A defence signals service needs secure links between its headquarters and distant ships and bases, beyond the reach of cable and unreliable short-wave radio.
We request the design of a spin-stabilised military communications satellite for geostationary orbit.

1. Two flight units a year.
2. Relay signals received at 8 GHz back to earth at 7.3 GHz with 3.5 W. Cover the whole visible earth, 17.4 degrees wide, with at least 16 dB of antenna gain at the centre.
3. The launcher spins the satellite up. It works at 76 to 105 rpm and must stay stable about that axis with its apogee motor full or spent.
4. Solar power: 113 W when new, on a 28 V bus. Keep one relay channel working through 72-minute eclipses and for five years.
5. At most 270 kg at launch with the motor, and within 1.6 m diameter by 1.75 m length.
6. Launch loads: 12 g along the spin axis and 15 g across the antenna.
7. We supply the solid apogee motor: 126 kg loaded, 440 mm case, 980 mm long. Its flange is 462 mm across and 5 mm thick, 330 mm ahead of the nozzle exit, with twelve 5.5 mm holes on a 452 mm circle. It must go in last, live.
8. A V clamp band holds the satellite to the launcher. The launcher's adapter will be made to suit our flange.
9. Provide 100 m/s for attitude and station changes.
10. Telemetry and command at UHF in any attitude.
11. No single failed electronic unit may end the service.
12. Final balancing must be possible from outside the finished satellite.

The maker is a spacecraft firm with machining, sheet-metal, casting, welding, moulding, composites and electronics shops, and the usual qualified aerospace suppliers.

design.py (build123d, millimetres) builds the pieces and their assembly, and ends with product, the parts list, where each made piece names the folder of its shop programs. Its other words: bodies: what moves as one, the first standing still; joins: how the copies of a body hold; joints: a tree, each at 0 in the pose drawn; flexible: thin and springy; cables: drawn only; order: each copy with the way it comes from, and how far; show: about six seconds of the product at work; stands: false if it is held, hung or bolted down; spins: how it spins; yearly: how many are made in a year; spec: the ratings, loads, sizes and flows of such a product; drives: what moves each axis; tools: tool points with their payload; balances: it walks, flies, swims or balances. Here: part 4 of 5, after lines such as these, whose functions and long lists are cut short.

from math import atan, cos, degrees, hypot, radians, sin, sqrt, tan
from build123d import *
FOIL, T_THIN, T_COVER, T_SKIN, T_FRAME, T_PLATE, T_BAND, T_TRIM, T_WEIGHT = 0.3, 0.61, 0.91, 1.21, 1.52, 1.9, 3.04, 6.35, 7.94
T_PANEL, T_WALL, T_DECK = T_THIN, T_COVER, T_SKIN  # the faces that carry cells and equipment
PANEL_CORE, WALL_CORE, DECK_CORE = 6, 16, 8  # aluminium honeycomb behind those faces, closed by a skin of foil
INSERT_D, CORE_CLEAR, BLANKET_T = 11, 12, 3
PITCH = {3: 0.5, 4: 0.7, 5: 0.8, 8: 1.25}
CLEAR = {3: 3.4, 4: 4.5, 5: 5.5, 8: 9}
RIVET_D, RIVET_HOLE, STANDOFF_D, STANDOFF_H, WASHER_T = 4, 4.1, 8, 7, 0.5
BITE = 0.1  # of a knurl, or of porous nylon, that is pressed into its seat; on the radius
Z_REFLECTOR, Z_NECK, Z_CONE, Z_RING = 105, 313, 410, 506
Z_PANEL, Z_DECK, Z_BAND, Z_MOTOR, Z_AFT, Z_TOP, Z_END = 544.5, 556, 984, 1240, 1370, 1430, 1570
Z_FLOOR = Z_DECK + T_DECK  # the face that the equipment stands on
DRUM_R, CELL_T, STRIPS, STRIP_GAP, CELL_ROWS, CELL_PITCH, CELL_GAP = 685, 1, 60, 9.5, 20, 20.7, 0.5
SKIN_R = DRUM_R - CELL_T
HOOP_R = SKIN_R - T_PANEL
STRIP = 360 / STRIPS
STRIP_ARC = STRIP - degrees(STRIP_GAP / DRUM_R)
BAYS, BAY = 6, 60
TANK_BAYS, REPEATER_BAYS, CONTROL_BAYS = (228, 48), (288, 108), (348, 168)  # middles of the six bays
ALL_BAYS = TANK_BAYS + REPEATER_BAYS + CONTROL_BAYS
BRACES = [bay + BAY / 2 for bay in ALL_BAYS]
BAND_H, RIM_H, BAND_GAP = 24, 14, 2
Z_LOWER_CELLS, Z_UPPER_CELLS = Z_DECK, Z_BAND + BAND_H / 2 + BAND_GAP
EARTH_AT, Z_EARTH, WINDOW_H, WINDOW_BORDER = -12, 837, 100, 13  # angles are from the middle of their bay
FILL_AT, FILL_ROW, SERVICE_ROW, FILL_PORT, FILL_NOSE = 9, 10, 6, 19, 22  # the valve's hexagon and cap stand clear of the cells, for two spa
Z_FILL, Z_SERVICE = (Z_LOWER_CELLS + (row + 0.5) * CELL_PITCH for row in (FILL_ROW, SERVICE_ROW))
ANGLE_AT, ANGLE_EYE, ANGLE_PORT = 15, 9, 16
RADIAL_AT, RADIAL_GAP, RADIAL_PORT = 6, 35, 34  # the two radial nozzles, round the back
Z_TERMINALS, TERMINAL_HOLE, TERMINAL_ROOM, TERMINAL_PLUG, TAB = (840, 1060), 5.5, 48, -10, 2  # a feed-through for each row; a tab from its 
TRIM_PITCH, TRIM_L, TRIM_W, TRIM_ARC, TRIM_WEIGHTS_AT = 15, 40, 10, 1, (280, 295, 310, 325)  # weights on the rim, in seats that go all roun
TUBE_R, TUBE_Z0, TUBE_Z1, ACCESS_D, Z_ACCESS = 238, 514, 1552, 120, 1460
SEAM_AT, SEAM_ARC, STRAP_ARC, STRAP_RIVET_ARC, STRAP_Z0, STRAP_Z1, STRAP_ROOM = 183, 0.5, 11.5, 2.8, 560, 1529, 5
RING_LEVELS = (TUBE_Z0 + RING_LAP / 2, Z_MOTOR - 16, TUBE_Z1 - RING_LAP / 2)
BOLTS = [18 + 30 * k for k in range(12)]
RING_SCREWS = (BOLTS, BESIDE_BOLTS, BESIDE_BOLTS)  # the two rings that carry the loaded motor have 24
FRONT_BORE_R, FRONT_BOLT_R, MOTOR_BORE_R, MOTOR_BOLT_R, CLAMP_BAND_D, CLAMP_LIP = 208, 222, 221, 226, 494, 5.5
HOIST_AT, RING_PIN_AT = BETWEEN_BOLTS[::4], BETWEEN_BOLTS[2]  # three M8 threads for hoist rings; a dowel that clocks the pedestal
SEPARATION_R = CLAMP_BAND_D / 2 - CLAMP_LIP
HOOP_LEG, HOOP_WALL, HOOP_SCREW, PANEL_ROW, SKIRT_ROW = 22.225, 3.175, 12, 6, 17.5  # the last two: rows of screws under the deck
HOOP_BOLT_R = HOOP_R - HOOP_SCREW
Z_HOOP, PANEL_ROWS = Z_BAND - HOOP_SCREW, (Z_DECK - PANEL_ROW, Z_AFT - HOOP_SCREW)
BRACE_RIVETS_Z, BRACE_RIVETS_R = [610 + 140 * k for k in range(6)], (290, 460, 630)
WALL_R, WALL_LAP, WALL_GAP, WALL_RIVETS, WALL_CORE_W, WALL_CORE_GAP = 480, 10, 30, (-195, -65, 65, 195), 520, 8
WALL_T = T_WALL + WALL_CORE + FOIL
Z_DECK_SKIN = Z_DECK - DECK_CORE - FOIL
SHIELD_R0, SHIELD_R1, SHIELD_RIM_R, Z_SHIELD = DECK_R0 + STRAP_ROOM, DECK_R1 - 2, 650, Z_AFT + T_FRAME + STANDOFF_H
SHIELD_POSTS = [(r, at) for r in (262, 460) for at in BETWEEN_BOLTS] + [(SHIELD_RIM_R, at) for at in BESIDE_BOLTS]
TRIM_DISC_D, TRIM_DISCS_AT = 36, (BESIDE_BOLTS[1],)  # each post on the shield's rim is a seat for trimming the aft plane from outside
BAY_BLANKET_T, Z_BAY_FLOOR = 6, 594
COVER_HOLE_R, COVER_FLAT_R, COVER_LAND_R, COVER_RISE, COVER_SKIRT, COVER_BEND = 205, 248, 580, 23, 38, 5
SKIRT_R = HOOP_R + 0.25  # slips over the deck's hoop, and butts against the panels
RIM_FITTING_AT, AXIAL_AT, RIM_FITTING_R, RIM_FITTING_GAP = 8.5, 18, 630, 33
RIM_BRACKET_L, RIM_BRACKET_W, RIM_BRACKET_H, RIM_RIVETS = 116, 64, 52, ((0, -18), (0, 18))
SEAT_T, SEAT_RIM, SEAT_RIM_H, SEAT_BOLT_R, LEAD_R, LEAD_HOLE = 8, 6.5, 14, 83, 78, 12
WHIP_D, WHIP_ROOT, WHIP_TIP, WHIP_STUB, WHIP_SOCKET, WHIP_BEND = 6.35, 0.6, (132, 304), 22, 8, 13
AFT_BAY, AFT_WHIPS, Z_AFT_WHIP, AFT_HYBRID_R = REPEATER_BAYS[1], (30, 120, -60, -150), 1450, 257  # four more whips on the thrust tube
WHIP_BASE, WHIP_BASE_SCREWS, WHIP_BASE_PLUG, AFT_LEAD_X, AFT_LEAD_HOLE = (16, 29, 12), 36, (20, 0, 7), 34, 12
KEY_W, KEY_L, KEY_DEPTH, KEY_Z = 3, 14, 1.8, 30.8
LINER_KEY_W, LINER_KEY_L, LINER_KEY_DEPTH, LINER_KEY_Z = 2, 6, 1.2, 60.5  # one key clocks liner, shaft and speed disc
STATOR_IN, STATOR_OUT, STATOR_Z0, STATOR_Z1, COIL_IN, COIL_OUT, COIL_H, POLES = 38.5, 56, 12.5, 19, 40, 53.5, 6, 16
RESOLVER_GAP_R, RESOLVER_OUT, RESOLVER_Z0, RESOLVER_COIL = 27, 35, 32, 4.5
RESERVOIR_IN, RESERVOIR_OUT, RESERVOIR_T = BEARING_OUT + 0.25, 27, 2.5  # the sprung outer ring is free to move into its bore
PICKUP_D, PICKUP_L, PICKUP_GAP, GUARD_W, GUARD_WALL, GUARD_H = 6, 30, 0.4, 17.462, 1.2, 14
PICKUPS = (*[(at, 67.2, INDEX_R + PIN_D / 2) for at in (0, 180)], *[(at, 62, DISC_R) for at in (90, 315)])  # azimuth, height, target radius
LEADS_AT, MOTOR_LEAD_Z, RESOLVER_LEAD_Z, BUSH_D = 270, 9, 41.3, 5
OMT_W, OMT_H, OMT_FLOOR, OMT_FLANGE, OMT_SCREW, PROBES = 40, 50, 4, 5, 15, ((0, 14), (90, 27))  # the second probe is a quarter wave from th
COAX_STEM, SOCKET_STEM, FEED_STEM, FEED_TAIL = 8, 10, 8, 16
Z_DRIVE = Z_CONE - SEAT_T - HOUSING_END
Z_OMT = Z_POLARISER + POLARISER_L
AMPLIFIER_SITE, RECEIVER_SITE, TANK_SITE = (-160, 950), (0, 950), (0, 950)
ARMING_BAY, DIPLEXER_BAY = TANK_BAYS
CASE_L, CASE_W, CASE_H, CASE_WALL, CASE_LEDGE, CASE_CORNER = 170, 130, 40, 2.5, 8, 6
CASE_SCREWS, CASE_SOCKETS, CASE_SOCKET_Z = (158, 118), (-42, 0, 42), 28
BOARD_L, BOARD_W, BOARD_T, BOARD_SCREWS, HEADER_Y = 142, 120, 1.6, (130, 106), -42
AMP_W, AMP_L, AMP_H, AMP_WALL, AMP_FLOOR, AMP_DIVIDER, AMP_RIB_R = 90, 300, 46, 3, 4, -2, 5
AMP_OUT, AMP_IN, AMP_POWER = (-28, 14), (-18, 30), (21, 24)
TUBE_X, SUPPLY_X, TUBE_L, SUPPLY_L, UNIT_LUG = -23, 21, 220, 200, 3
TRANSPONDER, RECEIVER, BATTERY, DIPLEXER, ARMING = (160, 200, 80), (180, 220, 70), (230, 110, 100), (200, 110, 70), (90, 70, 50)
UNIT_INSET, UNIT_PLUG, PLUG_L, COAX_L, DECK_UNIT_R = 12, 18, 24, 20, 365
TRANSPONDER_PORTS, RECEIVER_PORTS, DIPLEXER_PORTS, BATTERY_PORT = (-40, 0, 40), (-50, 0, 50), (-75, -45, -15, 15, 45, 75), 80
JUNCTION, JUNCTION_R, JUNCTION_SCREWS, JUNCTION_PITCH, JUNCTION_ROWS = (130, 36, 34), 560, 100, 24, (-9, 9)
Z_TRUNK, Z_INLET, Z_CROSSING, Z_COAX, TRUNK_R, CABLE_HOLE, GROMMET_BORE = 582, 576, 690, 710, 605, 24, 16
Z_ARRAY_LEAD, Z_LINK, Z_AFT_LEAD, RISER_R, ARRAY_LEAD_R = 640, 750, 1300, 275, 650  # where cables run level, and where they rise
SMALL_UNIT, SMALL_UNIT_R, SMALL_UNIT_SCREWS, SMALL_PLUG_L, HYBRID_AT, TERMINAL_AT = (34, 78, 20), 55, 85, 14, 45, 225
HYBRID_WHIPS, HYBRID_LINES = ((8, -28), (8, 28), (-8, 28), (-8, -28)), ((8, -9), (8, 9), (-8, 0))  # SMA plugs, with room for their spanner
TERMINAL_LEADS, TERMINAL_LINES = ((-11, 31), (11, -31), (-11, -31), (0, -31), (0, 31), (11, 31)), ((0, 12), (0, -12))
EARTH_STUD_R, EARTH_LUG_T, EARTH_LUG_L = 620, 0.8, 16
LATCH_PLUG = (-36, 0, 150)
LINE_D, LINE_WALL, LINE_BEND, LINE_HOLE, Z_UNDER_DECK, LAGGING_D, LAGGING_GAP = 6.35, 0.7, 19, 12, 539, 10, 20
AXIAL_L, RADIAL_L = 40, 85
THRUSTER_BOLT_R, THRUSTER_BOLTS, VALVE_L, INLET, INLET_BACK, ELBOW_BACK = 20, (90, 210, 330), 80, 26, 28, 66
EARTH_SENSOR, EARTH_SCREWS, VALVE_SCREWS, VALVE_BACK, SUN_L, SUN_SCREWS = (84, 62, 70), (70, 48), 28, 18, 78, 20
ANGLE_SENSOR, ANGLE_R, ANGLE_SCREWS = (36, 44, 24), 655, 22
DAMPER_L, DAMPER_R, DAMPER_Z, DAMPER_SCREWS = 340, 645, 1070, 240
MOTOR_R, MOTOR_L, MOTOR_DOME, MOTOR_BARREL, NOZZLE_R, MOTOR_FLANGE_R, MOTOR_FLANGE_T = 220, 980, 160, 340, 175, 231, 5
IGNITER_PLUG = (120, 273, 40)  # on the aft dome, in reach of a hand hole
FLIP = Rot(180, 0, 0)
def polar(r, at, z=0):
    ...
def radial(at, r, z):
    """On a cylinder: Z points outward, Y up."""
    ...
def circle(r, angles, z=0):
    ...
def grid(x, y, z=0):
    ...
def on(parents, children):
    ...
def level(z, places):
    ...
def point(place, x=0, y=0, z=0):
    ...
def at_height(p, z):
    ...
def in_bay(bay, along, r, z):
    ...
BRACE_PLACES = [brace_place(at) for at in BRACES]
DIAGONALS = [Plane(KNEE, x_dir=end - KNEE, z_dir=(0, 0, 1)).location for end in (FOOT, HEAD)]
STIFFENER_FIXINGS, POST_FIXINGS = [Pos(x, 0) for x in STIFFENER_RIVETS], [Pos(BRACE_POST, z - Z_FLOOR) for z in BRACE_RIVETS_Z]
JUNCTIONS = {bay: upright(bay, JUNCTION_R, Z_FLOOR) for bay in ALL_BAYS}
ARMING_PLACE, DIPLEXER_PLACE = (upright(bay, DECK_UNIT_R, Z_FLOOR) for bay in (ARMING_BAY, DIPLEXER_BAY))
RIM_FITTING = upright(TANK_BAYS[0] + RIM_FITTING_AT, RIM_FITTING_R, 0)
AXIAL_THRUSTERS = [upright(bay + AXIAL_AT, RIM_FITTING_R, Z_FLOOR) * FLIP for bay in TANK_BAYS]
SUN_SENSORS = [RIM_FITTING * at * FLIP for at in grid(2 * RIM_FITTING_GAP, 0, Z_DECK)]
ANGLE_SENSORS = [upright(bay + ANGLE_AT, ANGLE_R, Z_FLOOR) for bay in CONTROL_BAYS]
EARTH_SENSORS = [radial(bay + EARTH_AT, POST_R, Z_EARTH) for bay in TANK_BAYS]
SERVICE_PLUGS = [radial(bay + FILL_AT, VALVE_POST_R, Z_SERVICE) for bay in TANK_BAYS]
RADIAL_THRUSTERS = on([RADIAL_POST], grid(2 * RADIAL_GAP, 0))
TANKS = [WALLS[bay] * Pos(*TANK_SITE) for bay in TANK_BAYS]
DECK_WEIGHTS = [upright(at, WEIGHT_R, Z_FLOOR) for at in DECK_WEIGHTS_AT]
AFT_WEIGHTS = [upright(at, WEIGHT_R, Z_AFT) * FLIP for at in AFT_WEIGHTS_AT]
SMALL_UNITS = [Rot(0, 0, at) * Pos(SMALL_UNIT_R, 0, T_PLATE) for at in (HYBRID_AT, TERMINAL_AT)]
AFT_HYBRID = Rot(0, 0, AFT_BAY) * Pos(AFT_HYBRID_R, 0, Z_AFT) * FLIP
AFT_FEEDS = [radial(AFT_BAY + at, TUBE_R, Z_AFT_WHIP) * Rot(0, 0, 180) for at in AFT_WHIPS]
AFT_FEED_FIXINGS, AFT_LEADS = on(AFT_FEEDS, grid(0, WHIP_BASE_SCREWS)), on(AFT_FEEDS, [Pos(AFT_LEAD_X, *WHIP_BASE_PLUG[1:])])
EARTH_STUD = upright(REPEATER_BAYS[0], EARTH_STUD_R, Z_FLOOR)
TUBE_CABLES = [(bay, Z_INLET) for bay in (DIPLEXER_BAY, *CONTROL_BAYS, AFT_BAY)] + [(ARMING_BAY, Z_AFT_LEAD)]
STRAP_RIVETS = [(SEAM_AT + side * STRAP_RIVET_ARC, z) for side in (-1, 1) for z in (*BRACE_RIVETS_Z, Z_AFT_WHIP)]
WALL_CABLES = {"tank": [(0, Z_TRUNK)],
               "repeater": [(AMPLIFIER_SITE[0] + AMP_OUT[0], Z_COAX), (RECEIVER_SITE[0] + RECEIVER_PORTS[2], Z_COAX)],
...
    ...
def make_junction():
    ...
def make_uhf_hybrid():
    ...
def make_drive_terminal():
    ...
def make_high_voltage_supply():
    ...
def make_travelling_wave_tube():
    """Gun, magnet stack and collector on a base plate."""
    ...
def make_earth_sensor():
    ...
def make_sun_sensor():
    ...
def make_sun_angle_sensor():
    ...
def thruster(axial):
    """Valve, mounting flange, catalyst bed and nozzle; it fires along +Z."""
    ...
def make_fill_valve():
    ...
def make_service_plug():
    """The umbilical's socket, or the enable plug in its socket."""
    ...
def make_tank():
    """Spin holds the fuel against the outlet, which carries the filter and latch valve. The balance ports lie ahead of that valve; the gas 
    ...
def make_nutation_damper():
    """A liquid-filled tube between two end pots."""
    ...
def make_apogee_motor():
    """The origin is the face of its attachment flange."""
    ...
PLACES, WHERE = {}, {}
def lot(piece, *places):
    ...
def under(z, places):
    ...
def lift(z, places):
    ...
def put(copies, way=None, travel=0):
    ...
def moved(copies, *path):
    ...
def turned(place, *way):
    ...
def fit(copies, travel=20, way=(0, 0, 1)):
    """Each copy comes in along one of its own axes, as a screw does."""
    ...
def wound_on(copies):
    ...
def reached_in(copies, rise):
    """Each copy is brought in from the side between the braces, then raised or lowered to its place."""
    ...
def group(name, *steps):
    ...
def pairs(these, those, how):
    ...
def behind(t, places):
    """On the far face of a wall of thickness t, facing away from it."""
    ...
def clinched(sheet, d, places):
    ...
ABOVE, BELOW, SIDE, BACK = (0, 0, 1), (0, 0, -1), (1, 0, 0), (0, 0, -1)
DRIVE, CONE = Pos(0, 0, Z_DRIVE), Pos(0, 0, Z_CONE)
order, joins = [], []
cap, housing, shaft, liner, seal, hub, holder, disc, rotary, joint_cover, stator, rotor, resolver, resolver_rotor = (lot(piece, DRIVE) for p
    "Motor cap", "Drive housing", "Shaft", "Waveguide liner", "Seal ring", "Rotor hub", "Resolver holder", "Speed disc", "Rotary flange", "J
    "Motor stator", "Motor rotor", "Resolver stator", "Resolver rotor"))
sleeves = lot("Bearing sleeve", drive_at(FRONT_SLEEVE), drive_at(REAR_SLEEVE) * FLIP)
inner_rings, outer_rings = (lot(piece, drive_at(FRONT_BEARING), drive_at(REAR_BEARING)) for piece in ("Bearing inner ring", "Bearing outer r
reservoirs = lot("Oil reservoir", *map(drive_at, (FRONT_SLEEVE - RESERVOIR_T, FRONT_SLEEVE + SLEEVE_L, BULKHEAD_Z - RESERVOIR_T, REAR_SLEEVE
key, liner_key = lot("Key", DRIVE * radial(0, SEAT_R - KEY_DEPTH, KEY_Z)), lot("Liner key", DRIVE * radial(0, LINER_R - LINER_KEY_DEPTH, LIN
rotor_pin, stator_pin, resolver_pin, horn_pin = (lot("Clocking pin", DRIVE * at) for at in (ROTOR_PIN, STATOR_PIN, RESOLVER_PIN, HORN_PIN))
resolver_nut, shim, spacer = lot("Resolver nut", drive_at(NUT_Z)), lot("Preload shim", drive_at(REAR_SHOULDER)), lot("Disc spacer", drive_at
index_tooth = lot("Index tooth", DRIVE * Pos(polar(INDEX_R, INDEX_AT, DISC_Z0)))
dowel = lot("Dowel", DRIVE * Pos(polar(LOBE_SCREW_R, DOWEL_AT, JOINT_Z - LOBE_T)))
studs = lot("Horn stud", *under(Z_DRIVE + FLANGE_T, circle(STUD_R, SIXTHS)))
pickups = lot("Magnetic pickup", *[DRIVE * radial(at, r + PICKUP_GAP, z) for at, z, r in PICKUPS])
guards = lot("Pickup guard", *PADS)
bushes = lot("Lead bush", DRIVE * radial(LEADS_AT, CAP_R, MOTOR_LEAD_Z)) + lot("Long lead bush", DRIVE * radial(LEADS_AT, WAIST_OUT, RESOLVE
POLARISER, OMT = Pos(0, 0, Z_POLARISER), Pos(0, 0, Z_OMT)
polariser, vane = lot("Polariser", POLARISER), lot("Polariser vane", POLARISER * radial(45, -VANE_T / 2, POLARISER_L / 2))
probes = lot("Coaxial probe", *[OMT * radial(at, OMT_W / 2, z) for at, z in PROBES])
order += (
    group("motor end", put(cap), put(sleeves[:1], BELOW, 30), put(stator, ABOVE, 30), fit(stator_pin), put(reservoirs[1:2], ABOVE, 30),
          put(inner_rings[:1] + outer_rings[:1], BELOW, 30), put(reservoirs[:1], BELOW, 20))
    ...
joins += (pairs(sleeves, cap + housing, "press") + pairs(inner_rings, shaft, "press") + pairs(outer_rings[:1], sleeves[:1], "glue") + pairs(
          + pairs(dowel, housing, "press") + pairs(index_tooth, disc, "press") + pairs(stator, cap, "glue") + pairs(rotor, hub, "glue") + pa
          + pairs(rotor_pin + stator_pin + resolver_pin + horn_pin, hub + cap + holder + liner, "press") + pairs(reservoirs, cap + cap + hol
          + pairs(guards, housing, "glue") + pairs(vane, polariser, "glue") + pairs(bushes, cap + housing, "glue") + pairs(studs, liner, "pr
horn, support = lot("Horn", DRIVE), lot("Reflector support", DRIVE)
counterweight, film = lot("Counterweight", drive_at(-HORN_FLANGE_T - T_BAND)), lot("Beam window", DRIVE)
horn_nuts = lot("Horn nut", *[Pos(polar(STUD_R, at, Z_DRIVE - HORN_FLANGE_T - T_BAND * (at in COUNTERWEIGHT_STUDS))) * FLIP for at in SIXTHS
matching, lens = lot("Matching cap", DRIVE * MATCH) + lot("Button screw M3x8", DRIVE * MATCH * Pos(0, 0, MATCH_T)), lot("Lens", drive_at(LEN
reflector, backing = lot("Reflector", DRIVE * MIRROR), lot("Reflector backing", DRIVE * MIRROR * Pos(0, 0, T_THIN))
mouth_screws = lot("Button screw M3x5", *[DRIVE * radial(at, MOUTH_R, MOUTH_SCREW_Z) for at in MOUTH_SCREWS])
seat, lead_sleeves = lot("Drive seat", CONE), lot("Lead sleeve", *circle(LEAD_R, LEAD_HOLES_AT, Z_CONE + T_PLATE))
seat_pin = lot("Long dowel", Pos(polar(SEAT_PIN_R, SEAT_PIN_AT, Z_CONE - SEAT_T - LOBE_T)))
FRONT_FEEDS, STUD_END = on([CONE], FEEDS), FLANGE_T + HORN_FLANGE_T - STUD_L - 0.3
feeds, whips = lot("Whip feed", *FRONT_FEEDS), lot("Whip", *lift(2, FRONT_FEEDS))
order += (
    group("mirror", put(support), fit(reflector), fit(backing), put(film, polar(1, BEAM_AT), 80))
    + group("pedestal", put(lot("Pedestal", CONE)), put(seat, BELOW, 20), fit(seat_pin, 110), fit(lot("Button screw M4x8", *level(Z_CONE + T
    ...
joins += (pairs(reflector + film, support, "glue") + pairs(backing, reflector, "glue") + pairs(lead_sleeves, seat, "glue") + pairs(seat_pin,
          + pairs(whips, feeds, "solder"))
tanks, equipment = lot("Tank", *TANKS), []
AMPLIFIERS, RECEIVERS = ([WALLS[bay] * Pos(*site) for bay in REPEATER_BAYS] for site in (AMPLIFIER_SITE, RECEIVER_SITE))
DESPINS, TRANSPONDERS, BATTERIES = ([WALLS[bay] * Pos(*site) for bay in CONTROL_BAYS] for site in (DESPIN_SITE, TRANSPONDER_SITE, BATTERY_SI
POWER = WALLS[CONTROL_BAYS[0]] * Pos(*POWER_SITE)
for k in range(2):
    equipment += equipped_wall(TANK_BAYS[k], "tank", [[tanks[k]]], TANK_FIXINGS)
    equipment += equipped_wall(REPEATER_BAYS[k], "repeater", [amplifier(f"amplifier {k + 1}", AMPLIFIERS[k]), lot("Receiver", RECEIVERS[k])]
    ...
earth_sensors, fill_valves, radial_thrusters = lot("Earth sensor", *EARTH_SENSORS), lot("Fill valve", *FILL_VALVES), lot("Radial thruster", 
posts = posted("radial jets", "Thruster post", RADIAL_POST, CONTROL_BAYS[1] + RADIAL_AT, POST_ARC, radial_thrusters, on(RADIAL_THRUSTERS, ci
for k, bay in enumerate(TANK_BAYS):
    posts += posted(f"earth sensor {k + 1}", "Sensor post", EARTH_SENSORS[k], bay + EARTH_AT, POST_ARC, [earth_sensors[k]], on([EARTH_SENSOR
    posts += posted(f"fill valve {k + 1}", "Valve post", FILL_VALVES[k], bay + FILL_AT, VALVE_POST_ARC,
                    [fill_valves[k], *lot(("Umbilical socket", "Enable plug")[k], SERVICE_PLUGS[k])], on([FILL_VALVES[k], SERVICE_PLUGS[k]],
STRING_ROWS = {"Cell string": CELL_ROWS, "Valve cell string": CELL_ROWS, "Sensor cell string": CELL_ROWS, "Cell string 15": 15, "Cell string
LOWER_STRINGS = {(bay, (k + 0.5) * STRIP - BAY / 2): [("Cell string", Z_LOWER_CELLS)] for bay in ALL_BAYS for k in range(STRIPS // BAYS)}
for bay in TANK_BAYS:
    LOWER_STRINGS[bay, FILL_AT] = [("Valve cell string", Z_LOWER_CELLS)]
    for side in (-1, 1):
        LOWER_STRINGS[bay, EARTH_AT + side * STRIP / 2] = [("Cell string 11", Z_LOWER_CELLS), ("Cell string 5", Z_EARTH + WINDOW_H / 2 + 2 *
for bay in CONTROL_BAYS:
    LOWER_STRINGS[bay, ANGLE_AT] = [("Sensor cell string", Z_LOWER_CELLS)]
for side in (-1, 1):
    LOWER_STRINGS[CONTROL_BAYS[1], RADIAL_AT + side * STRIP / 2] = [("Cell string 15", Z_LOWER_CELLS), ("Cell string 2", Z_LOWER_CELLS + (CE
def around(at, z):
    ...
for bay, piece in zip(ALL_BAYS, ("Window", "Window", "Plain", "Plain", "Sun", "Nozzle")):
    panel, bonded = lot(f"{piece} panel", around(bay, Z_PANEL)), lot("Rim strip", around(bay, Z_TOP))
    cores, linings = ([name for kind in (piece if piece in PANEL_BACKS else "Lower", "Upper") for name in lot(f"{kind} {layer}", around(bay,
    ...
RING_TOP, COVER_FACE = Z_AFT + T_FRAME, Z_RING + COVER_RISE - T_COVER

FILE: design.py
tube, strap = lot("Thrust tube", Pos(0, 0, TUBE_Z0)), lot("Seam strap", around(SEAM_AT, STRAP_Z0))
forward_ring, ring_pin = lot("Forward ring", Pos(0, 0, Z_RING)), lot("Dowel", Pos(polar(FRONT_BOLT_R, RING_PIN_AT, Z_RING - T_COVER - T_PLATE)))
deck, deck_core, deck_skin = (lot(piece, Pos(0, 0, z)) for piece, z in (("Deck", Z_DECK), ("Deck core", Z_DECK - DECK_CORE), ("Deck skin", Z_DECK_SKIN)))
perforated_ring, shield, cover = lot("Perforated ring", Pos(0, 0, Z_AFT)), lot("Heat shield", Pos(0, 0, Z_SHIELD)), lot("End cover", Pos(0, 0, Z_RING))
forward_blanket, aft_blanket, bay_blanket = (lot(f"{piece} blanket", Pos(0, 0, z)) for piece, z in (("Forward", Z_RING + COVER_RISE), ("Aft", Z_SHIELD - BLANKET_T), ("Motor bay", Z_BAY_FLOOR)))
standoffs = lot("Standoff", *level(RING_TOP, SHIELD_FIXINGS))
WASHERS = [Pos(polar(r, at, Z_SHIELD + FOIL)) for r, at in SHIELD_POSTS if r < SHIELD_RIM_R or at not in TRIM_DISCS_AT]
TRIM_DISCS, TRIM_WEIGHTS = circle(SHIELD_RIM_R, TRIM_DISCS_AT, Z_SHIELD + FOIL), [radial(at, SKIN_R, PANEL_ROWS[0]) for at in TRIM_WEIGHTS_AT]
RIM_BRACKETS = [RIM_FITTING * Pos(0, 0, COVER_FACE) * FLIP]
STIFFENERS = lift(T_FRAME, on(BRACE_PLACES, DIAGONALS))
DAMPERS = [at * Pos(DAMPER_R, DAMPER_Z - Z_FLOOR, T_FRAME) for at in BRACE_PLACES[:2]]
axial_thrusters = lot("Axial thruster", *AXIAL_THRUSTERS)
LINE_PIECES = {"axial": "Axial feed line", "fill": "Fill line", "near": "Near feed line", "far": "Far feed line", "liquid": "Liquid balance line", "gas": "Gas balance line"}
LINE_PLACES = {name: on([Rot(0, 0, at) for at in ((0,) if name in UNDER_DECK else (0, 180))], [Pos(LINES[name][0])]) for name in LINES}
lines, heaters = ({name: lot(piece + suffix, *LINE_PLACES[name]) for name, piece in LINE_PIECES.items()} for suffix in ("", " heater"))
clips = {name: lot("Line clip", *places) for name, places in CLIPS.items()}
whip_bases, aft_whips = lot("Whip base", *AFT_FEEDS), lot("Whip", *lift(WHIP_BASE[2] - WHIP_SOCKET, AFT_FEEDS))
bands = [lot(f"{name.capitalize()} band", *[around(sum(run) / 2 + half, Z_BAND) for half in (0, 180)]) for name, run in BAND_RUNS.items()]


def ring_fixings(k, piece="Button screw M5x8", r=TUBE_R):
    return fit(lot(piece, *[radial(at, r, RING_LEVELS[k]) for at in RING_SCREWS[k]]))


def weights(places, fixings):
    return fit(lot("Balance weight", *places)) + fit(lot("Cap screw M4x12", *lift(T_WEIGHT, fixings)))


order += (
    group("deck", put(deck), clinched(deck, 4, under(Z_DECK, DECK_NUTS)), put(deck_core, BELOW, 20), put(deck_skin, BELOW, 20), weights(DECK_WEIGHTS, DECK_WEIGHT_FIXINGS),
          fit(lot("Earth lug", EARTH_STUD)), fit(lot("Button screw M4x6", *lift(EARTH_LUG_T, [EARTH_STUD]))))
    + group("aft ring", put(perforated_ring), put(standoffs, ABOVE, 15), clinched(perforated_ring, 4, level(RING_TOP, AFT_WEIGHT_FIXINGS)),
            fit(lot("Lead grommet", *level(Z_AFT, AFT_LEADS)), 10), clinched(perforated_ring, 3, level(RING_TOP, AFT_HYBRID_FIXINGS)), put(lot("End hoop", Pos(0, 0, Z_AFT)), BELOW, 30),
            fit(lot("Button screw M3x5", *level(RING_TOP, circle(HOOP_BOLT_R, BOLTS)))), weights(AFT_WEIGHTS, AFT_WEIGHT_FIXINGS),
            fit(lot("UHF hybrid", AFT_HYBRID), 30), fit(lot("Button screw M3x6", *lift(UNIT_LUG, AFT_HYBRID_FIXINGS)), 30))
    + group("shield", put(shield), put(aft_blanket, BELOW, 20))
    + group("cover", put(cover), fit(lot("Rim bracket", *RIM_BRACKETS)),
            fit(lot("Cover rivet", *on(RIM_BRACKETS, [Pos(*at, T_FRAME) for at in RIM_RIVETS])), 60), put(forward_blanket, ABOVE, 30))
    # The frame
    + put(tube) + put(lot("Motor ring", Pos(0, 0, Z_MOTOR)), ABOVE, 360) + ring_fixings(1) + fit(strap, 20, SIDE) + clinched(tube, 3, behind(T_FRAME, AFT_FEED_FIXINGS))
    + fit(lot("Brace", *BRACE_PLACES), 60, SIDE) + fit(lot("Brace stiffener", *STIFFENERS))
    + fit(lot("Frame rivet", *[radial(at, TUBE_R + T_FRAME, z) for at, z in [(at, z) for at in BRACES for z in BRACE_RIVETS_Z] + STRAP_RIVETS], *lift(T_FRAME, on(STIFFENERS, STIFFENER_FIXINGS))))
    + put(bay_blanket, BELOW, 720) + fit(lot("Grommet", *on(BRACE_PLACES, [Pos(TRUNK_R, Z_TRUNK - Z_FLOOR)])), 10)
    + fit(lot("Tube grommet", *[radial(at, TUBE_R - T_PLATE, z) for at, z in TUBE_CABLES]), 10)
    + [step for bay in ALL_BAYS for step in put([f"@wall {bay}"], polar(1, bay), 200)] + fit(lot("Post rivet", *lift(T_FRAME + T_WALL, on(BRACE_PLACES, POST_FIXINGS))))
    + put(["@deck"], BELOW, 80) + fit(lot("Deck rivet", *under(Z_DECK, BRACE_RIVETS))) + fit(lot("Wall rivet", *under(Z_DECK, WALL_FIXINGS)))
    + put(forward_ring, BELOW, 40) + ring_fixings(0) + put(ring_pin, BELOW, 20)
    # Equipment and propulsion
    + put(lot("Diplexer", DIPLEXER_PLACE) + lot("Arming unit", ARMING_PLACE), ABOVE, 1000) + fit(lot("Button screw M4x8", *lift(UNIT_LUG, DECK_FIXINGS)), 1000)
    + equipment + fit(lot("Nutation damper", *DAMPERS), 30) + fit(lot("Button screw M4x8", *behind(T_FRAME, on(DAMPERS, grid(0, DAMPER_SCREWS)))))
    + put(lot("Deck hoop", Pos(0, 0, Z_DECK)), BELOW, 30) + reached_in(lot("Button screw M3x6", *level(Z_FLOOR, circle(HOOP_BOLT_R, BOLTS))), 15)
    + put(lot("Middle hoop", Pos(0, 0, Z_HOOP)), ABOVE, 600) + reached_in(lot("Button screw M3x5", *under(Z_HOOP - T_FRAME, circle(HOOP_BOLT_R, BRACES))), -25)
    + reached_in(lot("Harness junction", *JUNCTIONS.values()), 15) + fit(lot("Button screw M4x8", *under(Z_DECK, JUNCTION_FIXINGS)), 100)
    + reached_in(lot("Sun-angle sensor", *ANGLE_SENSORS) + axial_thrusters, AXIAL_L + 10) + put(lot("Sun sensor", *SUN_SENSORS), BELOW, 30)
    + fit(lot("Cap screw M3x8", *under(Z_DECK, ANGLE_FIXINGS + on(AXIAL_THRUSTERS, circle(THRUSTER_BOLT_R, THRUSTER_BOLTS))), *level(Z_FLOOR, on(SUN_SENSORS, grid(0, SUN_SCREWS)))))
    + [step for line, bay in zip(lines["axial"], TANK_BAYS) for step in moved([line], (0, 0, -9), polar(-36, bay + AXIAL_AT + 90), polar(200, bay + AXIAL_AT))]
    + posts + reached_in(lot("Button screw M3x8", *level(Z_FLOOR + T_FRAME, circle(HOOP_BOLT_R, POST_SCREWS))), 15)
    + fit(lot("Button screw M3x6", *level(Z_HOOP + HOOP_WALL, circle(HOOP_BOLT_R, POST_SCREWS))), 420)
    + [step for line, bay in zip(lines["fill"], TANK_BAYS) for step in moved([line], (0, 0, -12), polar(-35, bay + 90), polar(200, bay))]
    + put([line for name in UNDER_DECK for line in lines[name]], BELOW, 420) + wound_on(sum(heaters.values(), [])) + put(sum(clips.values(), []), BELOW, 20)
    # The two ends
    + put(["@aft ring"], ABOVE, 220) + fit(lot("Frame rivet", *level(RING_TOP, BRACE_RIVETS))) + fit(lot("Cover rivet", *level(RING_TOP, WALL_FIXINGS)))
    + put(["@shield"], ABOVE, 200) + fit(lot("Washer M3", *WASHERS)) + fit(lot("Button screw M3x6", *lift(WASHER_T, WASHERS)))
    + put(lot("Separation ring", Pos(0, 0, TUBE_Z1)), ABOVE, 50) + ring_fixings(2, "Ring rivet", SEPARATION_R)
    + fit(whip_bases) + fit(lot("Button screw M3x6", *lift(UNIT_LUG, AFT_FEED_FIXINGS))) + fit(aft_whips, 15)
    + put(["@cover"], BELOW, 120) + fit(lot("Button screw M3x5", *[radial(at, SKIRT_R + T_COVER, Z_DECK - SKIRT_ROW) for at in RIM_SCREWS]))
    + put(["@pedestal"], BELOW, 80) + fit(lot("Button screw M5x12", *under(Z_RING - T_COVER - T_PLATE, circle(FRONT_BOLT_R, BOLTS))))
    # The drum; a window panel goes on along its fill valve
    + [step for bay in ALL_BAYS for step in put([f"@panel {bay}"], polar(1, bay + FILL_AT * (bay in TANK_BAYS)), 120)]
    + fit(lot("Button screw M3x5", *[radial(at, SKIN_R, z) for z, screws in zip(PANEL_ROWS, (RIM_SCREWS, DRUM_SCREWS)) for at in screws]))
    + fit(sum(bands, []), 300, SIDE) + fit(lot("Button screw M3x8", *[radial(at, SKIN_R + T_BAND, Z_BAND) for at in BAND_SCREWS]))
    + fit(lot("Splice plate", *[radial(bay, SKIN_R + T_BAND, Z_BAND) for bay in REPEATER_BAYS]))
    + fit(lot("Button screw M3x12", *[radial(at, SKIN_R + 2 * T_BAND, Z_BAND) for at in SPLICE_SCREWS]))
    # The finished satellite is balanced from outside, and gets its live motor last
    + fit(lot("Trim weight", *TRIM_WEIGHTS) + lot("Trim disc", *TRIM_DISCS))
    + fit(lot("Button screw M3x12", *[radial(at + side * TRIM_ARC, SKIN_R + T_TRIM + 0.15, PANEL_ROWS[0]) for at in TRIM_WEIGHTS_AT for side in (-1, 1)]))
    + fit(lot("Button screw M3x8", *lift(T_BAND, TRIM_DISCS)))
    + put(lot("Apogee motor", Pos(0, 0, Z_MOTOR)), ABOVE, 1000) + fit(lot("Cap screw M5x14", *level(Z_MOTOR + MOTOR_FLANGE_T, circle(MOTOR_BOLT_R, BOLTS))), 340))
joins += (pairs(standoffs, perforated_ring, "press") + pairs(ring_pin, forward_ring, "press")
          + pairs(strap + bay_blanket, tube, "glue") + pairs(deck + deck_skin, deck_core, "glue") + pairs(forward_blanket + aft_blanket, cover + shield, "glue") + pairs(aft_whips, whip_bases, "solder"))
for name, own in lines.items():
    joins += pairs(heaters[name], own, "glue")
for name, own in clips.items():
    joins += pairs(own, deck_skin, "glue") + pairs(own, heaters[name], "clamp")
# The lines are brazed in place by induction, stainless to stainless: each tank port ends in a stub of 304L
joins += (pairs(lines["axial"] + lines["fill"] + lines["near"] + lines["far"] + 2 * lines["liquid"] + 2 * lines["gas"], tanks, "solder")
          + pairs(lines["axial"] + lines["fill"] + lines["near"] + lines["far"], axial_thrusters + fill_valves + radial_thrusters[::-1], "solder"))

# ======== Wiring: all of it is on the spinning body, and only the radio signal crosses the joint
# The lacing tape and the bonded tie-downs that hold it every 100 mm aren't drawn
WIRE, COAX = "#e8e4d8 plastic", "copper"
cables = []


def cable(d, *corners, finish=WIRE):
    """Straight runs through the corners, joined by bends of 3.5 diameters."""
    corners = [Vector(p) for p in corners]
    runs = [(b - a).normalized() for a, b in zip(corners, corners[1:])]
    through = [(corners[0], runs[0])]
    for corner, before, after in zip(corners[1:], runs, runs[1:]):
        cut = 3.5 * d * tan(radians(before.get_angle(after)) / 2)
        through += [(corner - before * cut, before), (corner + after * cut, after)] if cut > 0.2 else [(corner, (before + after).normalized())] * (cut > 0.01)
    through.append((corners[-1], runs[-1]))
    cables.append({"d": d, "finish": finish, "through": [["drum", list(p), list(way)] for p, way in through]})


def outlet(bay, k, row):
    return point(JUNCTIONS[bay], k * JUNCTION_PITCH, JUNCTION_ROWS[row], JUNCTION[2] + 8)


def rising(d, start, end, h0=75, h1=150):
    """Upright at both ends; the bends lie h0 and h1 above the deck."""
    cable(d, start, at_height(start, Z_DECK + h0), at_height(end, Z_DECK + h1), end)


def arched(d, start, end, h):
    rising(d, start, end, h, h)


def plug(place, x, size, length=COAX_L):
    return point(place * below(size, x), z=length)


def service_loop(start, z, bay, along, *loop):
    """From a plug in the pedestal, round the inside of the thrust tube and out through its grommet: enough slack to hold the pedestal 200 mm off."""
    inside = [at_height(start, z)] * (abs(z - start.Z) > 1) + [polar(r, at, z) for r, at in loop]
    return [start, *inside, in_bay(bay, along, min(loop[-1][0], 175), Z_INLET), in_bay(bay, along, RISER_R, Z_INLET), in_bay(bay, along, RISER_R, Z_CROSSING)]


def through_wall(bay, along, z, end):
    return [in_bay(bay, along, WALL_R - 50, z), at_height(end, z), end]


INNER, OUTER = 1, 0
CASE = (CASE_L, CASE_W)
for bay, junction in JUNCTIONS.items():
    ahead, reach, bend = JUNCTIONS[(bay + BAY) % 360], JUNCTION[0] / 2 + 10, 2 * TRUNK_R - sqrt(3) * JUNCTION_R
    cable(11, *[point(at, x, 0, Z_TRUNK - Z_FLOOR) for at, x in ((junction, reach), (junction, bend), (ahead, -bend), (ahead, -reach))])
    for z, along, loop in zip(Z_TERMINALS, (-54, -59), (110, 130)):  # each lead hangs in a loop, so that it can be plugged with its panel 200 mm off
        start = outlet(bay, 0, OUTER) + polar(along + 56.5, bay + 90)
        corners = ((along, Z_ARRAY_LEAD), (along, z + loop), (TERMINAL_PLUG - 22, z + loop), (TERMINAL_PLUG - 22, z), (TERMINAL_PLUG, z))
        cable(3, start, at_height(start, Z_ARRAY_LEAD), *[in_bay(bay, x, ARRAY_LEAD_R, y) for x, y in corners], in_bay(bay, TERMINAL_PLUG, HOOP_R - 20, z))
start, end = outlet(REPEATER_BAYS[0], 2, OUTER), point(EARTH_STUD, EARTH_LUG_L, 0, 2.5)
cable(3, start, at_height(start, Z_ARRAY_LEAD - 15), at_height(point(EARTH_STUD, 48), Z_ARRAY_LEAD - 15), point(EARTH_STUD, 48, 0, 2.5), end, finish="green plastic")
for bay, box, size in ((DIPLEXER_BAY, DIPLEXER_PLACE, DIPLEXER), (ARMING_BAY, ARMING_PLACE, ARMING)):
    cable(7, point(box * facing_junction(size), z=COAX_L), point(JUNCTIONS[bay], 0, JUNCTION[1] / 2 + 10, Z_TRUNK - Z_FLOOR))
for box in DESPINS + [POWER]:
    for x in CASE_SOCKETS:
        cable(2.5, point(box, x, SOCKET_STEM - CASE_W / 2, CASE_SOCKET_Z), point(box, x, HEADER_Y, CASE_SOCKET_Z), point(box, x, HEADER_Y, CASE_LEDGE + BOARD_T))
for k, (x, row) in enumerate(zip(CASE_SOCKETS, (OUTER, INNER, OUTER))):
    rising(7, outlet(CONTROL_BAYS[0], k - 1, row), plug(POWER, x, CASE, PLUG_L), 320, 362)

HALF_GAP, ARC_MM = (STRIP - STRIP_ARC) / 2, degrees(1 / DRUM_R)


def string_end(string, z):
    return z + STRING_ROWS[string] * CELL_PITCH


def link(bay, side, *corners):
    """A flat wire bonded in the gaps between the strings."""
    cable(0.8, *[polar(DRUM_R - 0.5, bay + side * at, z) for at, z in corners])


def chains(bay, outer, way, terminal):
    """One row of a panel. Each side has four strings in series, 80 cells, with plus and minus brought side by side to the row's terminal.
    The two middle strings join the other row's two in the harness. way points from the row's outer end to the band."""
    plus, minus = (Z_BAND - way * (BAND_H / 2 + BAND_GAP * share) for share in (0.75, 0.25))
    link(bay, 1, (-HALF_GAP, outer), (HALF_GAP, outer))
    link(bay, 1, (0, minus), (0, terminal))
    for side in (-1, 1):
        tabs = [(string_end(*LOWER_STRINGS[bay, side * (k + 0.5) * STRIP][-1]) if way > 0 else Z_UPPER_CELLS) - way * 4 * TAB for k in range(5)]
        link(bay, side, (HALF_GAP, tabs[0]), (1.8 * ARC_MM, tabs[0]), (1.8 * ARC_MM, terminal))
        link(bay, side, (STRIP + HALF_GAP, tabs[1]), (STRIP + ARC_MM, tabs[1]), (STRIP + ARC_MM, plus), *[(STRIP * k / 3, plus) for k in (2, 1)],
             (0.9 * ARC_MM, plus), (0.9 * ARC_MM, terminal))
        jog = [(3 * STRIP - ARC_MM, z) for z in tabs[2:4]] * (tabs[2] != tabs[3])
        link(bay, side, (3 * STRIP - HALF_GAP, tabs[2]), *jog, (3 * STRIP + HALF_GAP, tabs[3]))
        for k in (2, 4):
            link(bay, side, (k * STRIP - HALF_GAP, outer), (k * STRIP + HALF_GAP, outer))
        link(bay, side, (4 * STRIP + HALF_GAP, tabs[4]), (4 * STRIP, tabs[4]), *[(STRIP * k / 3, minus) for k in range(12, -1, -1)])


for bay in ALL_BAYS:
    chains(bay, Z_LOWER_CELLS + TAB, 1, Z_TERMINALS[0])
    chains(bay, string_end("Cell string", Z_UPPER_CELLS) - TAB, -1, Z_TERMINALS[1])
for (bay, at), strings in LOWER_STRINGS.items():
    if len(strings) > 1:  # round the window or between the nozzles, from the string below to the one above
        middle, outward = (EARTH_AT, 1) if bay in TANK_BAYS else (RADIAL_AT, -1)
        side = outward if at > middle else -outward
        edge, clear = at + side * STRIP_ARC / 2, at + side * (STRIP / 2 + outward * 1.8 * ARC_MM)
        low, high = string_end(*strings[0]) - 2 * TAB, strings[1][1] + 2 * TAB
        link(bay, 1, (edge, low), (clear, low), (clear, high), (edge, high))

HYBRID, TERMINAL, AFT_PLUGS = (at * Pos(0, 0, SMALL_UNIT[2] + SMALL_PLUG_L) for at in (*on([CONE], SMALL_UNITS), AFT_HYBRID))
DRIVE_LOOPS, UHF_LOOPS = ((528, (150, 250), (150, 300)), (545, (190, 250), (190, 210))), ((562, (195, 280), (195, 315)), (560, (130, 80), (130, 125)))  # height, corners
for k, bay in enumerate(CONTROL_BAYS):
    for j in range(2):
        rising(5, outlet(bay, j + 1, INNER), plug(DESPINS[k], CASE_SOCKETS[j], CASE, PLUG_L), 90 - 20 * j, 130 - 25 * j)
        rising(5, outlet(bay, j - 2, INNER), plug(TRANSPONDERS[k], TRANSPONDER_PORTS[j], TRANSPONDER), 70 + 15 * j, 95 + 15 * j)
    rising(7, outlet(bay, -2, OUTER), plug(BATTERIES[k], BATTERY_PORT, BATTERY), 170, 260)
    start, end = outlet(bay, 2, OUTER), point(ANGLE_SENSORS[k], z=ANGLE_SENSOR[2] + 10)
    cable(3, start, *[at_height(p, Z_DECK + 60) for p in (start, polar(TRUNK_R, bay + ANGLE_AT), end)], end)
    z, *loop = DRIVE_LOOPS[k]
    cable(5, *service_loop(point(TERMINAL, *TERMINAL_LINES[k]), z, bay, 4, *loop), *through_wall(bay, *WALL_CABLES["control"][0], plug(DESPINS[k], CASE_SOCKETS[2], CASE, PLUG_L)))
    z, *loop = UHF_LOOPS[k]
    cable(4, *service_loop(point(HYBRID, *HYBRID_LINES[k]), z, bay, -4, *loop),
          *through_wall(bay, *WALL_CABLES["control"][1], plug(TRANSPONDERS[k], TRANSPONDER_PORTS[2], TRANSPONDER)), finish=COAX)
for k, jet in enumerate(RADIAL_THRUSTERS):
    rising(3, outlet(CONTROL_BAYS[1], 2 * k - 1, OUTER), point(jet, 0, -INLET, 14 - VALVE_L), 180, 290)

for k, bay in enumerate(TANK_BAYS):
    rising(4, outlet(bay, -2, OUTER), point(EARTH_SENSORS[k], 0, -EARTH_SENSOR[1] / 2 - 16, -EARTH_SENSOR[2] / 2), 95, 195)
    arched(3, outlet(TANK_BAYS[0], k + 1, OUTER), point(SUN_SENSORS[k], z=-12), 75)
    arched(3, outlet(bay, 2, INNER), point(AXIAL_THRUSTERS[k], z=-VALVE_L - 10), 120)
    start, bend = outlet(bay, -1, OUTER), point(TANKS[k] * Pos(-16, 0), *LATCH_PLUG)
    cable(3, start, at_height(start, Z_ARRAY_LEAD), at_height(bend, Z_LINK), bend, point(TANKS[k], *LATCH_PLUG))
    start = outlet(bay, 1, INNER)
    cable(6, start, at_height(start, Z_SERVICE), point(SERVICE_PLUGS[k], z=-60), point(SERVICE_PLUGS[k], z=-VALVE_BACK))
for place in sum(LINE_PLACES.values(), []):  # each line's heater tape is fed from the terminal block of its tank
    port = place.position - Vector(0, 0, LAGGING_GAP + 6)
    tank = min(TANKS, key=lambda at: (at.position - port).length)
    across = Vector(turned(tank, 1 if (tank.inverse() * place).position.X > 1 else -1))
    cable(1, at_height(port + across * 7.5, TANK_SITE[1] - 10), port + across * 7.5 + Vector(0, 0, 5), port + across * LAGGING_D / 2)
start, igniter = point(ARMING_PLACE, z=ARMING[2] + COAX_L), polar(*IGNITER_PLUG) + Vector(0, 0, Z_MOTOR)
cable(4, start, at_height(start, Z_CROSSING), *[in_bay(ARMING_BAY, 0, r, z) for r, z in ((RISER_R, Z_CROSSING + 60), (RISER_R, Z_AFT_LEAD), (190, Z_AFT_LEAD), (190, Z_ACCESS))],
      at_height(polar(190, IGNITER_PLUG[1]), Z_ACCESS), at_height(igniter, Z_AFT), igniter, finish="red plastic")

PORTS = [point(DIPLEXER_PLACE, x, 0, DIPLEXER[2] + COAX_L) for x in DIPLEXER_PORTS]
for k, (at, z) in enumerate(PROBES):
    cable(5, *service_loop(point(OMT * radial(at, OMT_W / 2, z), z=COAX_L), Z_OMT + z, DIPLEXER_BAY, 8 * k - 4, (195, at)), at_height(PORTS[2 + k], Z_CROSSING), PORTS[2 + k], finish=COAX)
ROUND_THE_TUBE = (((1, 300, (-30, -60, -90, -120)), (0, 330, (-30, -60, -90))), ((5, 330, (30,)), (4, 300, (30, 60))))  # port, radius, angles from the diplexer
for k, bay in enumerate(REPEATER_BAYS):
    box, sockets = AMPLIFIERS[k], on(AMPLIFIERS[k:k + 1], AMP_SOCKET_PLACES)
    ends = point(sockets[0], z=COAX_L), plug(RECEIVERS[k], RECEIVER_PORTS[2], RECEIVER)
    for (port, r, azimuths), hole, end in zip(ROUND_THE_TUBE[k], WALL_CABLES["repeater"], ends):
        cable(5, PORTS[port], at_height(PORTS[port], Z_COAX), *[polar(r, DIPLEXER_BAY + at, Z_COAX) for at in azimuths], *through_wall(bay, *hole, end), finish=COAX)
    start, end = plug(RECEIVERS[k], RECEIVER_PORTS[0], RECEIVER), point(sockets[1], z=COAX_L)
    cable(4, start, at_height(start, Z_LINK), in_bay(bay, AMPLIFIER_SITE[0] + AMP_POWER[0], WALL_R + 55, Z_LINK), at_height(end, Z_LINK), end, finish=COAX)
    rising(5, outlet(bay, -2, INNER), point(sockets[2], z=PLUG_L))
    rising(5, outlet(bay, 2, INNER), plug(RECEIVERS[k], RECEIVER_PORTS[1], RECEIVER))
    for socket, tail, length, finish in zip(sockets, (COAX_STEM, COAX_STEM, SOCKET_STEM), (TUBE_L, TUBE_L, SUPPLY_L - 5), (COAX, COAX, WIRE)):
        cable(3, point(socket, z=-tail), point(socket, z=(length - AMP_L) / 2 - 10), finish=finish)
    cable(2, *[point(box, x, 4, z) for x, z in ((SUPPLY_X, 34), (SUPPLY_X, AMP_H - 4), (TUBE_X, AMP_H - 4), (TUBE_X, 34))], finish="red plastic")

LEADS = [(2, at, z, r + PICKUP_GAP + PICKUP_L, LEAD_R + 3) for at, z, r in PICKUPS]  # diameter, azimuth, height, where it starts and where it rises

LEADS += [(2.5, LEADS_AT, RESOLVER_LEAD_Z, RESOLVER_OUT - 2.3, LEAD_R - 3), (3, LEADS_AT, MOTOR_LEAD_Z, COIL_OUT - 0.3, LEAD_R + 2)]
for (d, at, z, r0, r1), spot, over in zip(LEADS, TERMINAL_LEADS, (52, 52, 52, 56, 52, 56)):
    end = point(TERMINAL, *spot)
    cable(d, polar(r0, at, Z_DRIVE + z), polar(r1, at, Z_DRIVE + z), polar(r1, at, Z_CONE + over), at_height(end, Z_CONE + over), end)
for feed, spot in zip(FRONT_FEEDS, HYBRID_WHIPS):
    start, near = point(HYBRID, *spot), point(feed, z=-40)
    cable(3, start, at_height(start, near.Z), near, point(feed, z=-FEED_TAIL), finish=COAX)
end = point(AFT_PLUGS, *HYBRID_LINES[2])
cable(3, *service_loop(point(HYBRID, *HYBRID_LINES[2]), 586, AFT_BAY, 0, (175, 60), (175, 84))[:-1], in_bay(AFT_BAY, 0, RISER_R, Z_MOTOR - 40), at_height(end, Z_MOTOR), end, finish=COAX)
# The aft whips' lines stay outside the thrust tube, under the aft blanket; the last 80 mm are sleeved in glass braid
for feed, riser, at in zip(AFT_FEEDS, AFT_LEADS, AFT_WHIPS):
    side, far = (1 if at > 0 else -1), abs(at) > 90
    start, z = point(AFT_PLUGS, -8 if far else 8, -28 * side), Z_AFT_LEAD + (0 if far else 14)
    round_the_tube = [polar(RISER_R + 40, AFT_BAY + step, z) for step in range(20 * side, at - 8, 25 * side)]
    cable(3, start, at_height(start, z), *round_the_tube, at_height(riser.position, z), riser.position, point(feed, *WHIP_BASE_PLUG), finish=COAX)

# ======== Pieces
ALU, STEEL, SILVER, WHITE, BLACK, GREY, CELLS = "aluminium", "stainless steel", "silver", "white paint", "black paint", "dark grey paint", "#0b0c12 plastic"
TORQUE_MOTOR = "frameless two-phase brushless torque motor 112 x 62, 16 poles, 15 ohm, 0.3 N m/A, 12 V 0.5 A, with index holes"
TANK_OUTLET, TO_THRUSTER = LINES["axial"]
BEARING = "angular-contact ball bearing 71807, 35 x 47 x 7, 440C"
HONEYCOMB, BLANKET = "vented aluminium honeycomb 50 kg/m3, {} thick, cut to shape, with its film adhesive", "multilayer blanket of aluminised Kapton and glass felt, {} thick, cut to pattern"
STRING = "silicon solar cell string, {} cells of 2 x 2 cm under fused silica, on a glass-cloth insulator and silicone"


def made(folder, material, finish, threads=()):
    return {"folder": folder, "material": material, "finish": finish, **({"threads": threads} if threads else {})}


def unit(name, finish, material, grams, threads=()):
    return {"bought": name, "finish": finish, "material": material, "grams": grams, **({"threads": threads} if threads else {})}


def heater(name):
    corners = LINES[name][1]
    metres = sum((b - a).length for a, b in zip(corners, corners[1:])) / 1000
    return unit(f"heater tape 28 V {0.8 * metres:.1f} W with two thermostats, 7 to 13 C, under aluminised lagging", "gold", "felt", round(30 * metres))


def taps(places, d, depth, pitch=None):
    return [{"male": False, "d": d, "pitch": pitch or PITCH[d], "from": list(at.position), "to": list(point(at, z=depth))} for at in places]


def stem(d, pitch, z0, z1):
    return [{"male": True, "d": d, "pitch": pitch, "from": [0, 0, z0], "to": [0, 0, z1]}]


def copies(piece, shape):
    return [at * shape for at in PLACES[piece]]


if __name__ == "__main__":
    assembly = Compound(children=[
        *copies("Thrust tube", make_thrust_tube()),  # Thrust tube
        *copies("Seam strap", make_seam_strap()),  # Seam strap
        *copies("Forward ring", make_forward_ring()),  # Forward ring
        *copies("Motor ring", make_motor_ring()),  # Motor ring
        *copies("Separation ring", make_separation_ring()),  # Separation ring
        *copies("Brace", make_brace()),  # Brace
        *copies("Brace stiffener", make_brace_stiffener()),  # Brace stiffener
        *copies("Deck", make_deck()),  # Deck
        *copies("Deck skin", make_deck_skin()),  # Deck skin
        *copies("Perforated ring", make_perforated_ring()),  # Perforated ring
        *copies("Heat shield", make_heat_shield()),  # Heat shield
        *copies("End hoop", make_end_hoop()),  # End hoop
        *copies("Deck hoop", make_deck_hoop()),  # Deck hoop
        *copies("Middle hoop", make_middle_hoop()),  # Middle hoop
        *copies("Tank wall", make_tank_wall()),  # Tank wall
        *copies("Repeater wall", make_repeater_wall()),  # Repeater wall
        *copies("Control wall", make_control_wall()),  # Control wall
        *copies("Tank wall skin", make_tank_wall_skin()),  # Tank wall skin
        *copies("Repeater wall skin", make_repeater_wall_skin()),  # Repeater wall skin
        *copies("Control wall skin", make_control_wall_skin()),  # Control wall skin
        *copies("Sensor post", make_sensor_post()),  # Sensor post
        *copies("Thruster post", make_thruster_post()),  # Thruster post
        *copies("Valve post", make_valve_post()),  # Valve post
        *copies("Balance weight", make_balance_weight()),  # Balance weight
        *copies("Trim weight", make_trim_weight()),  # Trim weight
        *copies("Trim disc", make_trim_disc()),  # Trim disc
        *copies("Liquid balance line", make_liquid_balance_line()),  # Liquid balance line
        *copies("Gas balance line", make_gas_balance_line()),  # Gas balance line
        *copies("Axial feed line", make_axial_feed_line()),  # Axial feed line
        *copies("Fill line", make_fill_line()),  # Fill line
        *copies("Near feed line", make_near_feed_line()),  # Near feed line
        *copies("Far feed line", make_far_feed_line()),  # Far feed line
        *copies("Window panel", make_window_panel()),  # Window panel
        *copies("Plain panel", make_plain_panel()),  # Plain panel
        *copies("Sun panel", make_sun_panel()),  # Sun panel
        *copies("Nozzle panel", make_nozzle_panel()),  # Nozzle panel
        *copies("Upper lining", make_upper_lining()),  # Upper lining
        *copies("Lower lining", make_lower_lining()),  # Lower lining
        *copies("Window lining", make_window_lining()),  # Window lining
        *copies("Nozzle lining", make_nozzle_lining()),  # Nozzle lining
        *copies("Short band", make_short_band()),  # Short band
        *copies("Long band", make_long_band()),  # Long band
        *copies("Splice plate", make_splice_plate()),  # Splice plate
        *copies("Rim strip", make_rim_strip()),  # Rim strip
        *copies("Window frame", make_window_frame()),  # Window frame
        *copies("Sun guard", make_sun_guard()),  # Sun guard
        *copies("End cover", make_end_cover()),  # End cover
        *copies("Rim bracket", make_rim_bracket()),  # Rim bracket
        *copies("Pedestal", make_pedestal()),  # Pedestal
        *copies("Drive seat", make_drive_seat()),  # Drive seat
        *copies("Neck", make_neck()),  # Neck
        *copies("Neck lid", make_neck_lid()),  # Neck lid
        *copies("Whip", make_whip()),  # Whip
        *copies("Motor cap", make_motor_cap()),  # Motor cap
        *copies("Drive housing", make_drive_housing()),  # Drive housing
        *copies("Bearing sleeve", make_bearing_sleeve()),  # Bearing sleeve
        *copies("Shaft", make_shaft()),  # Shaft
        *copies("Waveguide liner", make_waveguide_liner()),  # Waveguide liner
        *copies("Seal ring", make_seal_ring()),  # Seal ring
        *copies("Rotor hub", make_rotor_hub()),  # Rotor hub
        *copies("Resolver nut", make_resolver_nut()),  # Resolver nut
        *copies("Resolver holder", make_resolver_holder()),  # Resolver holder
        *copies("Disc spacer", make_disc_spacer()),  # Disc spacer
        *copies("Speed disc", make_speed_disc()),  # Speed disc
        *copies("Rotary flange", make_rotary_flange()),  # Rotary flange
        *copies("Joint cover", make_joint_cover()),  # Joint cover
        *copies("Pickup guard", make_pickup_guard()),  # Pickup guard
        *copies("Polariser", make_polariser()),  # Polariser
        *copies("Polariser vane", make_polariser_vane()),  # Polariser vane
        *copies("Orthomode transducer", make_orthomode_transducer()),  # Orthomode transducer
        *copies("Horn", make_horn()),  # Horn
        *copies("Counterweight", make_counterweight()),  # Counterweight
        *copies("Matching cap", make_matching_cap()),  # Matching cap
        *copies("Lens", make_lens()),  # Lens
        *copies("Reflector support", make_reflector_support()),  # Reflector support
        *copies("Reflector", make_reflector()),  # Reflector
        *copies("Reflector backing", make_reflector_backing()),  # Reflector backing
        *copies("Controller case", make_controller_case()),  # Controller case
        *copies("Controller lid", make_controller_lid()),  # Controller lid
        *copies("Despin board", make_despin_board()),  # Despin board
        *copies("Power board", make_power_board()),  # Power board
        *copies("Amplifier case", make_amplifier_case()),  # Amplifier case
        *copies("Amplifier lid", make_amplifier_lid()),  # Amplifier lid
        *copies("Preload shim", make_preload_shim()),  # Preload shim
        *copies("Key", make_key(KEY_W, KEY_L)),  # Key
        *copies("Liner key", make_key(LINER_KEY_W, LINER_KEY_L)),  # Liner key
        *copies("Grommet", make_grommet(T_FRAME)),  # Grommet
        *copies("Tube grommet", make_grommet(T_PLATE)),  # Tube grommet
        *copies("Wall grommet", make_grommet(WALL_T)),  # Wall grommet
        *copies("Lead grommet", make_grommet(T_FRAME, AFT_LEAD_HOLE, 6)),  # Lead grommet
        *copies("Lead bush", make_bush(BUSH_D, 3.2, 4)),  # Lead bush
        *copies("Long lead bush", make_bush(BUSH_D, 3.2, 14.5)),  # Long lead bush
        *copies("Lead sleeve", make_bush(LEAD_HOLE, 10, 10)),  # Lead sleeve
        *copies("Line clip", make_line_clip()),  # Line clip
        *copies("Deck core", under_deck(DECK_CORE)),  # Deck core
        *copies("Tank wall core", wall_core("tank")),  # Tank wall core
        *copies("Repeater wall core", wall_core("repeater")),  # Repeater wall core
        *copies("Control wall core", wall_core("control")),  # Control wall core
        *copies("Upper core", panel_core("Upper")),  # Upper core
        *copies("Lower core", panel_core("Lower")),  # Lower core
        *copies("Window core", panel_core("Window")),  # Window core
        *copies("Nozzle core", panel_core("Nozzle")),  # Nozzle core
        *copies("Insert M4", make_ring(4, INSERT_D, WALL_CORE)),  # Insert M4
        *copies("Spool M4", make_ring(CLEAR[4], INSERT_D, WALL_CORE)),  # Spool M4
        *copies("Spool M5", make_ring(CLEAR[5], INSERT_D, WALL_CORE)),  # Spool M5
        *copies("Forward blanket", make_forward_blanket()),  # Forward blanket
        *copies("Aft blanket", make_aft_blanket()),  # Aft blanket
        *copies("Motor bay blanket", make_motor_bay_blanket()),  # Motor bay blanket
        *copies("Axial feed line heater", lagging("axial")),  # Axial feed line heater
        *copies("Fill line heater", lagging("fill")),  # Fill line heater
        *copies("Near feed line heater", lagging("near")),  # Near feed line heater
        *copies("Far feed line heater", lagging("far")),  # Far feed line heater
        *copies("Liquid balance line heater", lagging("liquid")),  # Liquid balance line heater
        *copies("Gas balance line heater", lagging("gas")),  # Gas balance line heater
        *copies("Beam window", make_beam_window()),  # Beam window
        *copies("Heat bridge", make_heat_bridge()),  # Heat bridge
        *copies("Earth lug", make_earth_lug()),  # Earth lug
        *copies("Oil reservoir", make_ring(2 * RESERVOIR_IN, 2 * (RESERVOIR_OUT + BITE), RESERVOIR_T)),  # Oil reservoir
        *copies("Bearing inner ring", make_bearing_inner_ring()),  # Bearing inner ring
        *copies("Bearing outer ring", make_bearing_outer_ring()),  # Bearing outer ring
        *copies("Wave spring", make_wave_spring()),  # Wave spring
        *copies("Motor stator", make_motor_stator()),  # Motor stator
        *copies("Motor rotor", make_motor_rotor()),  # Motor rotor
        *copies("Resolver stator", make_resolver_stator()),  # Resolver stator
        *copies("Resolver rotor", make_resolver_rotor()),  # Resolver rotor
        *copies("Magnetic pickup", make_pickup()),  # Magnetic pickup
        *copies("Purge plug", make_purge_plug()),  # Purge plug
        *copies("Socket", make_socket()),  # Socket
        *copies("Coaxial socket", make_coaxial_socket()),  # Coaxial socket
        *copies("Coaxial probe", make_probe()),  # Coaxial probe
        *copies("Whip feed", make_whip_feed()),  # Whip feed
        *copies("Whip base", make_whip_base()),  # Whip base
        *copies("Cell string", cell_string(CELL_ROWS)),  # Cell string
        *copies("Cell string 15", cell_string(15)),  # Cell string 15
        *copies("Cell string 11", cell_string(11)),  # Cell string 11
        *copies("Cell string 5", cell_string(5)),  # Cell string 5
        *copies("Cell string 2", cell_string(2)),  # Cell string 2
        *copies("Valve cell string", cell_string(CELL_ROWS, FILL_ROW, SERVICE_ROW)),  # Valve cell string
        *copies("Sensor cell string", cell_string(CELL_ROWS, 0)),  # Sensor cell string
        *copies("Array terminal", make_array_terminal()),  # Array terminal
        *copies("Transponder", make_transponder()),  # Transponder
        *copies("Receiver", make_receiver()),  # Receiver
        *copies("Battery", make_battery()),  # Battery
        *copies("Diplexer", make_diplexer()),  # Diplexer
        *copies("Arming unit", make_arming_unit()),  # Arming unit
        *copies("Harness junction", make_junction()),  # Harness junction
        *copies("UHF hybrid", make_uhf_hybrid()),  # UHF hybrid
        *copies("Drive terminal", make_drive_terminal()),  # Drive terminal
        *copies("High-voltage supply", make_high_voltage_supply()),  # High-voltage supply
        *copies("Travelling-wave tube", make_travelling_wave_tube()),  # Travelling-wave tube
        *copies("Earth sensor", make_earth_sensor()),  # Earth sensor
        *copies("Sun sensor", make_sun_sensor()),  # Sun sensor
        *copies("Sun-angle sensor", make_sun_angle_sensor()),  # Sun-angle sensor
        *copies("Axial thruster", thruster(axial=True)),  # Axial thruster
        *copies("Radial thruster", thruster(axial=False)),  # Radial thruster
        *copies("Fill valve", make_fill_valve()),  # Fill valve
        *copies("Umbilical socket", make_service_plug()),  # Umbilical socket
        *copies("Enable plug", make_service_plug()),  # Enable plug
        *copies("Tank", make_tank()),  # Tank
        *copies("Nutation damper", make_nutation_damper()),  # Nutation damper
        *copies("Apogee motor", make_apogee_motor()),  # Apogee motor
        *copies("Button screw M3x5", make_button_screw(3, 5)),  # Button screw M3x5
        *copies("Button screw M3x6", make_button_screw(3, 6)),  # Button screw M3x6
        *copies("Button screw M3x8", make_button_screw(3, 8)),  # Button screw M3x8
        *copies("Button screw M3x12", make_button_screw(3, 12)),  # Button screw M3x12
        *copies("Button screw M4x6", make_button_screw(4, 6)),  # Button screw M4x6
        *copies("Button screw M4x8", make_button_screw(4, 8)),  # Button screw M4x8
        *copies("Button screw M4x12", make_button_screw(4, 12)),  # Button screw M4x12
        *copies("Button screw M5x8", make_button_screw(5, 8)),  # Button screw M5x8
        *copies("Button screw M5x12", make_button_screw(5, 12)),  # Button screw M5x12
        *copies("Cap screw M3x8", make_cap_screw(3, 8)),  # Cap screw M3x8
        *copies("Cap screw M3x10", make_cap_screw(3, 10)),  # Cap screw M3x10
        *copies("Cap screw M4x10", make_cap_screw(4, 10)),  # Cap screw M4x10
        *copies("Cap screw M4x12", make_cap_screw(4, 12)),  # Cap screw M4x12
        *copies("Cap screw M4x25", make_cap_screw(4, 25)),  # Cap screw M4x25
        *copies("Cap screw M5x14", make_cap_screw(5, 14)),  # Cap screw M5x14
        *copies("Cap screw M5x25", make_cap_screw(5, 25)),  # Cap screw M5x25
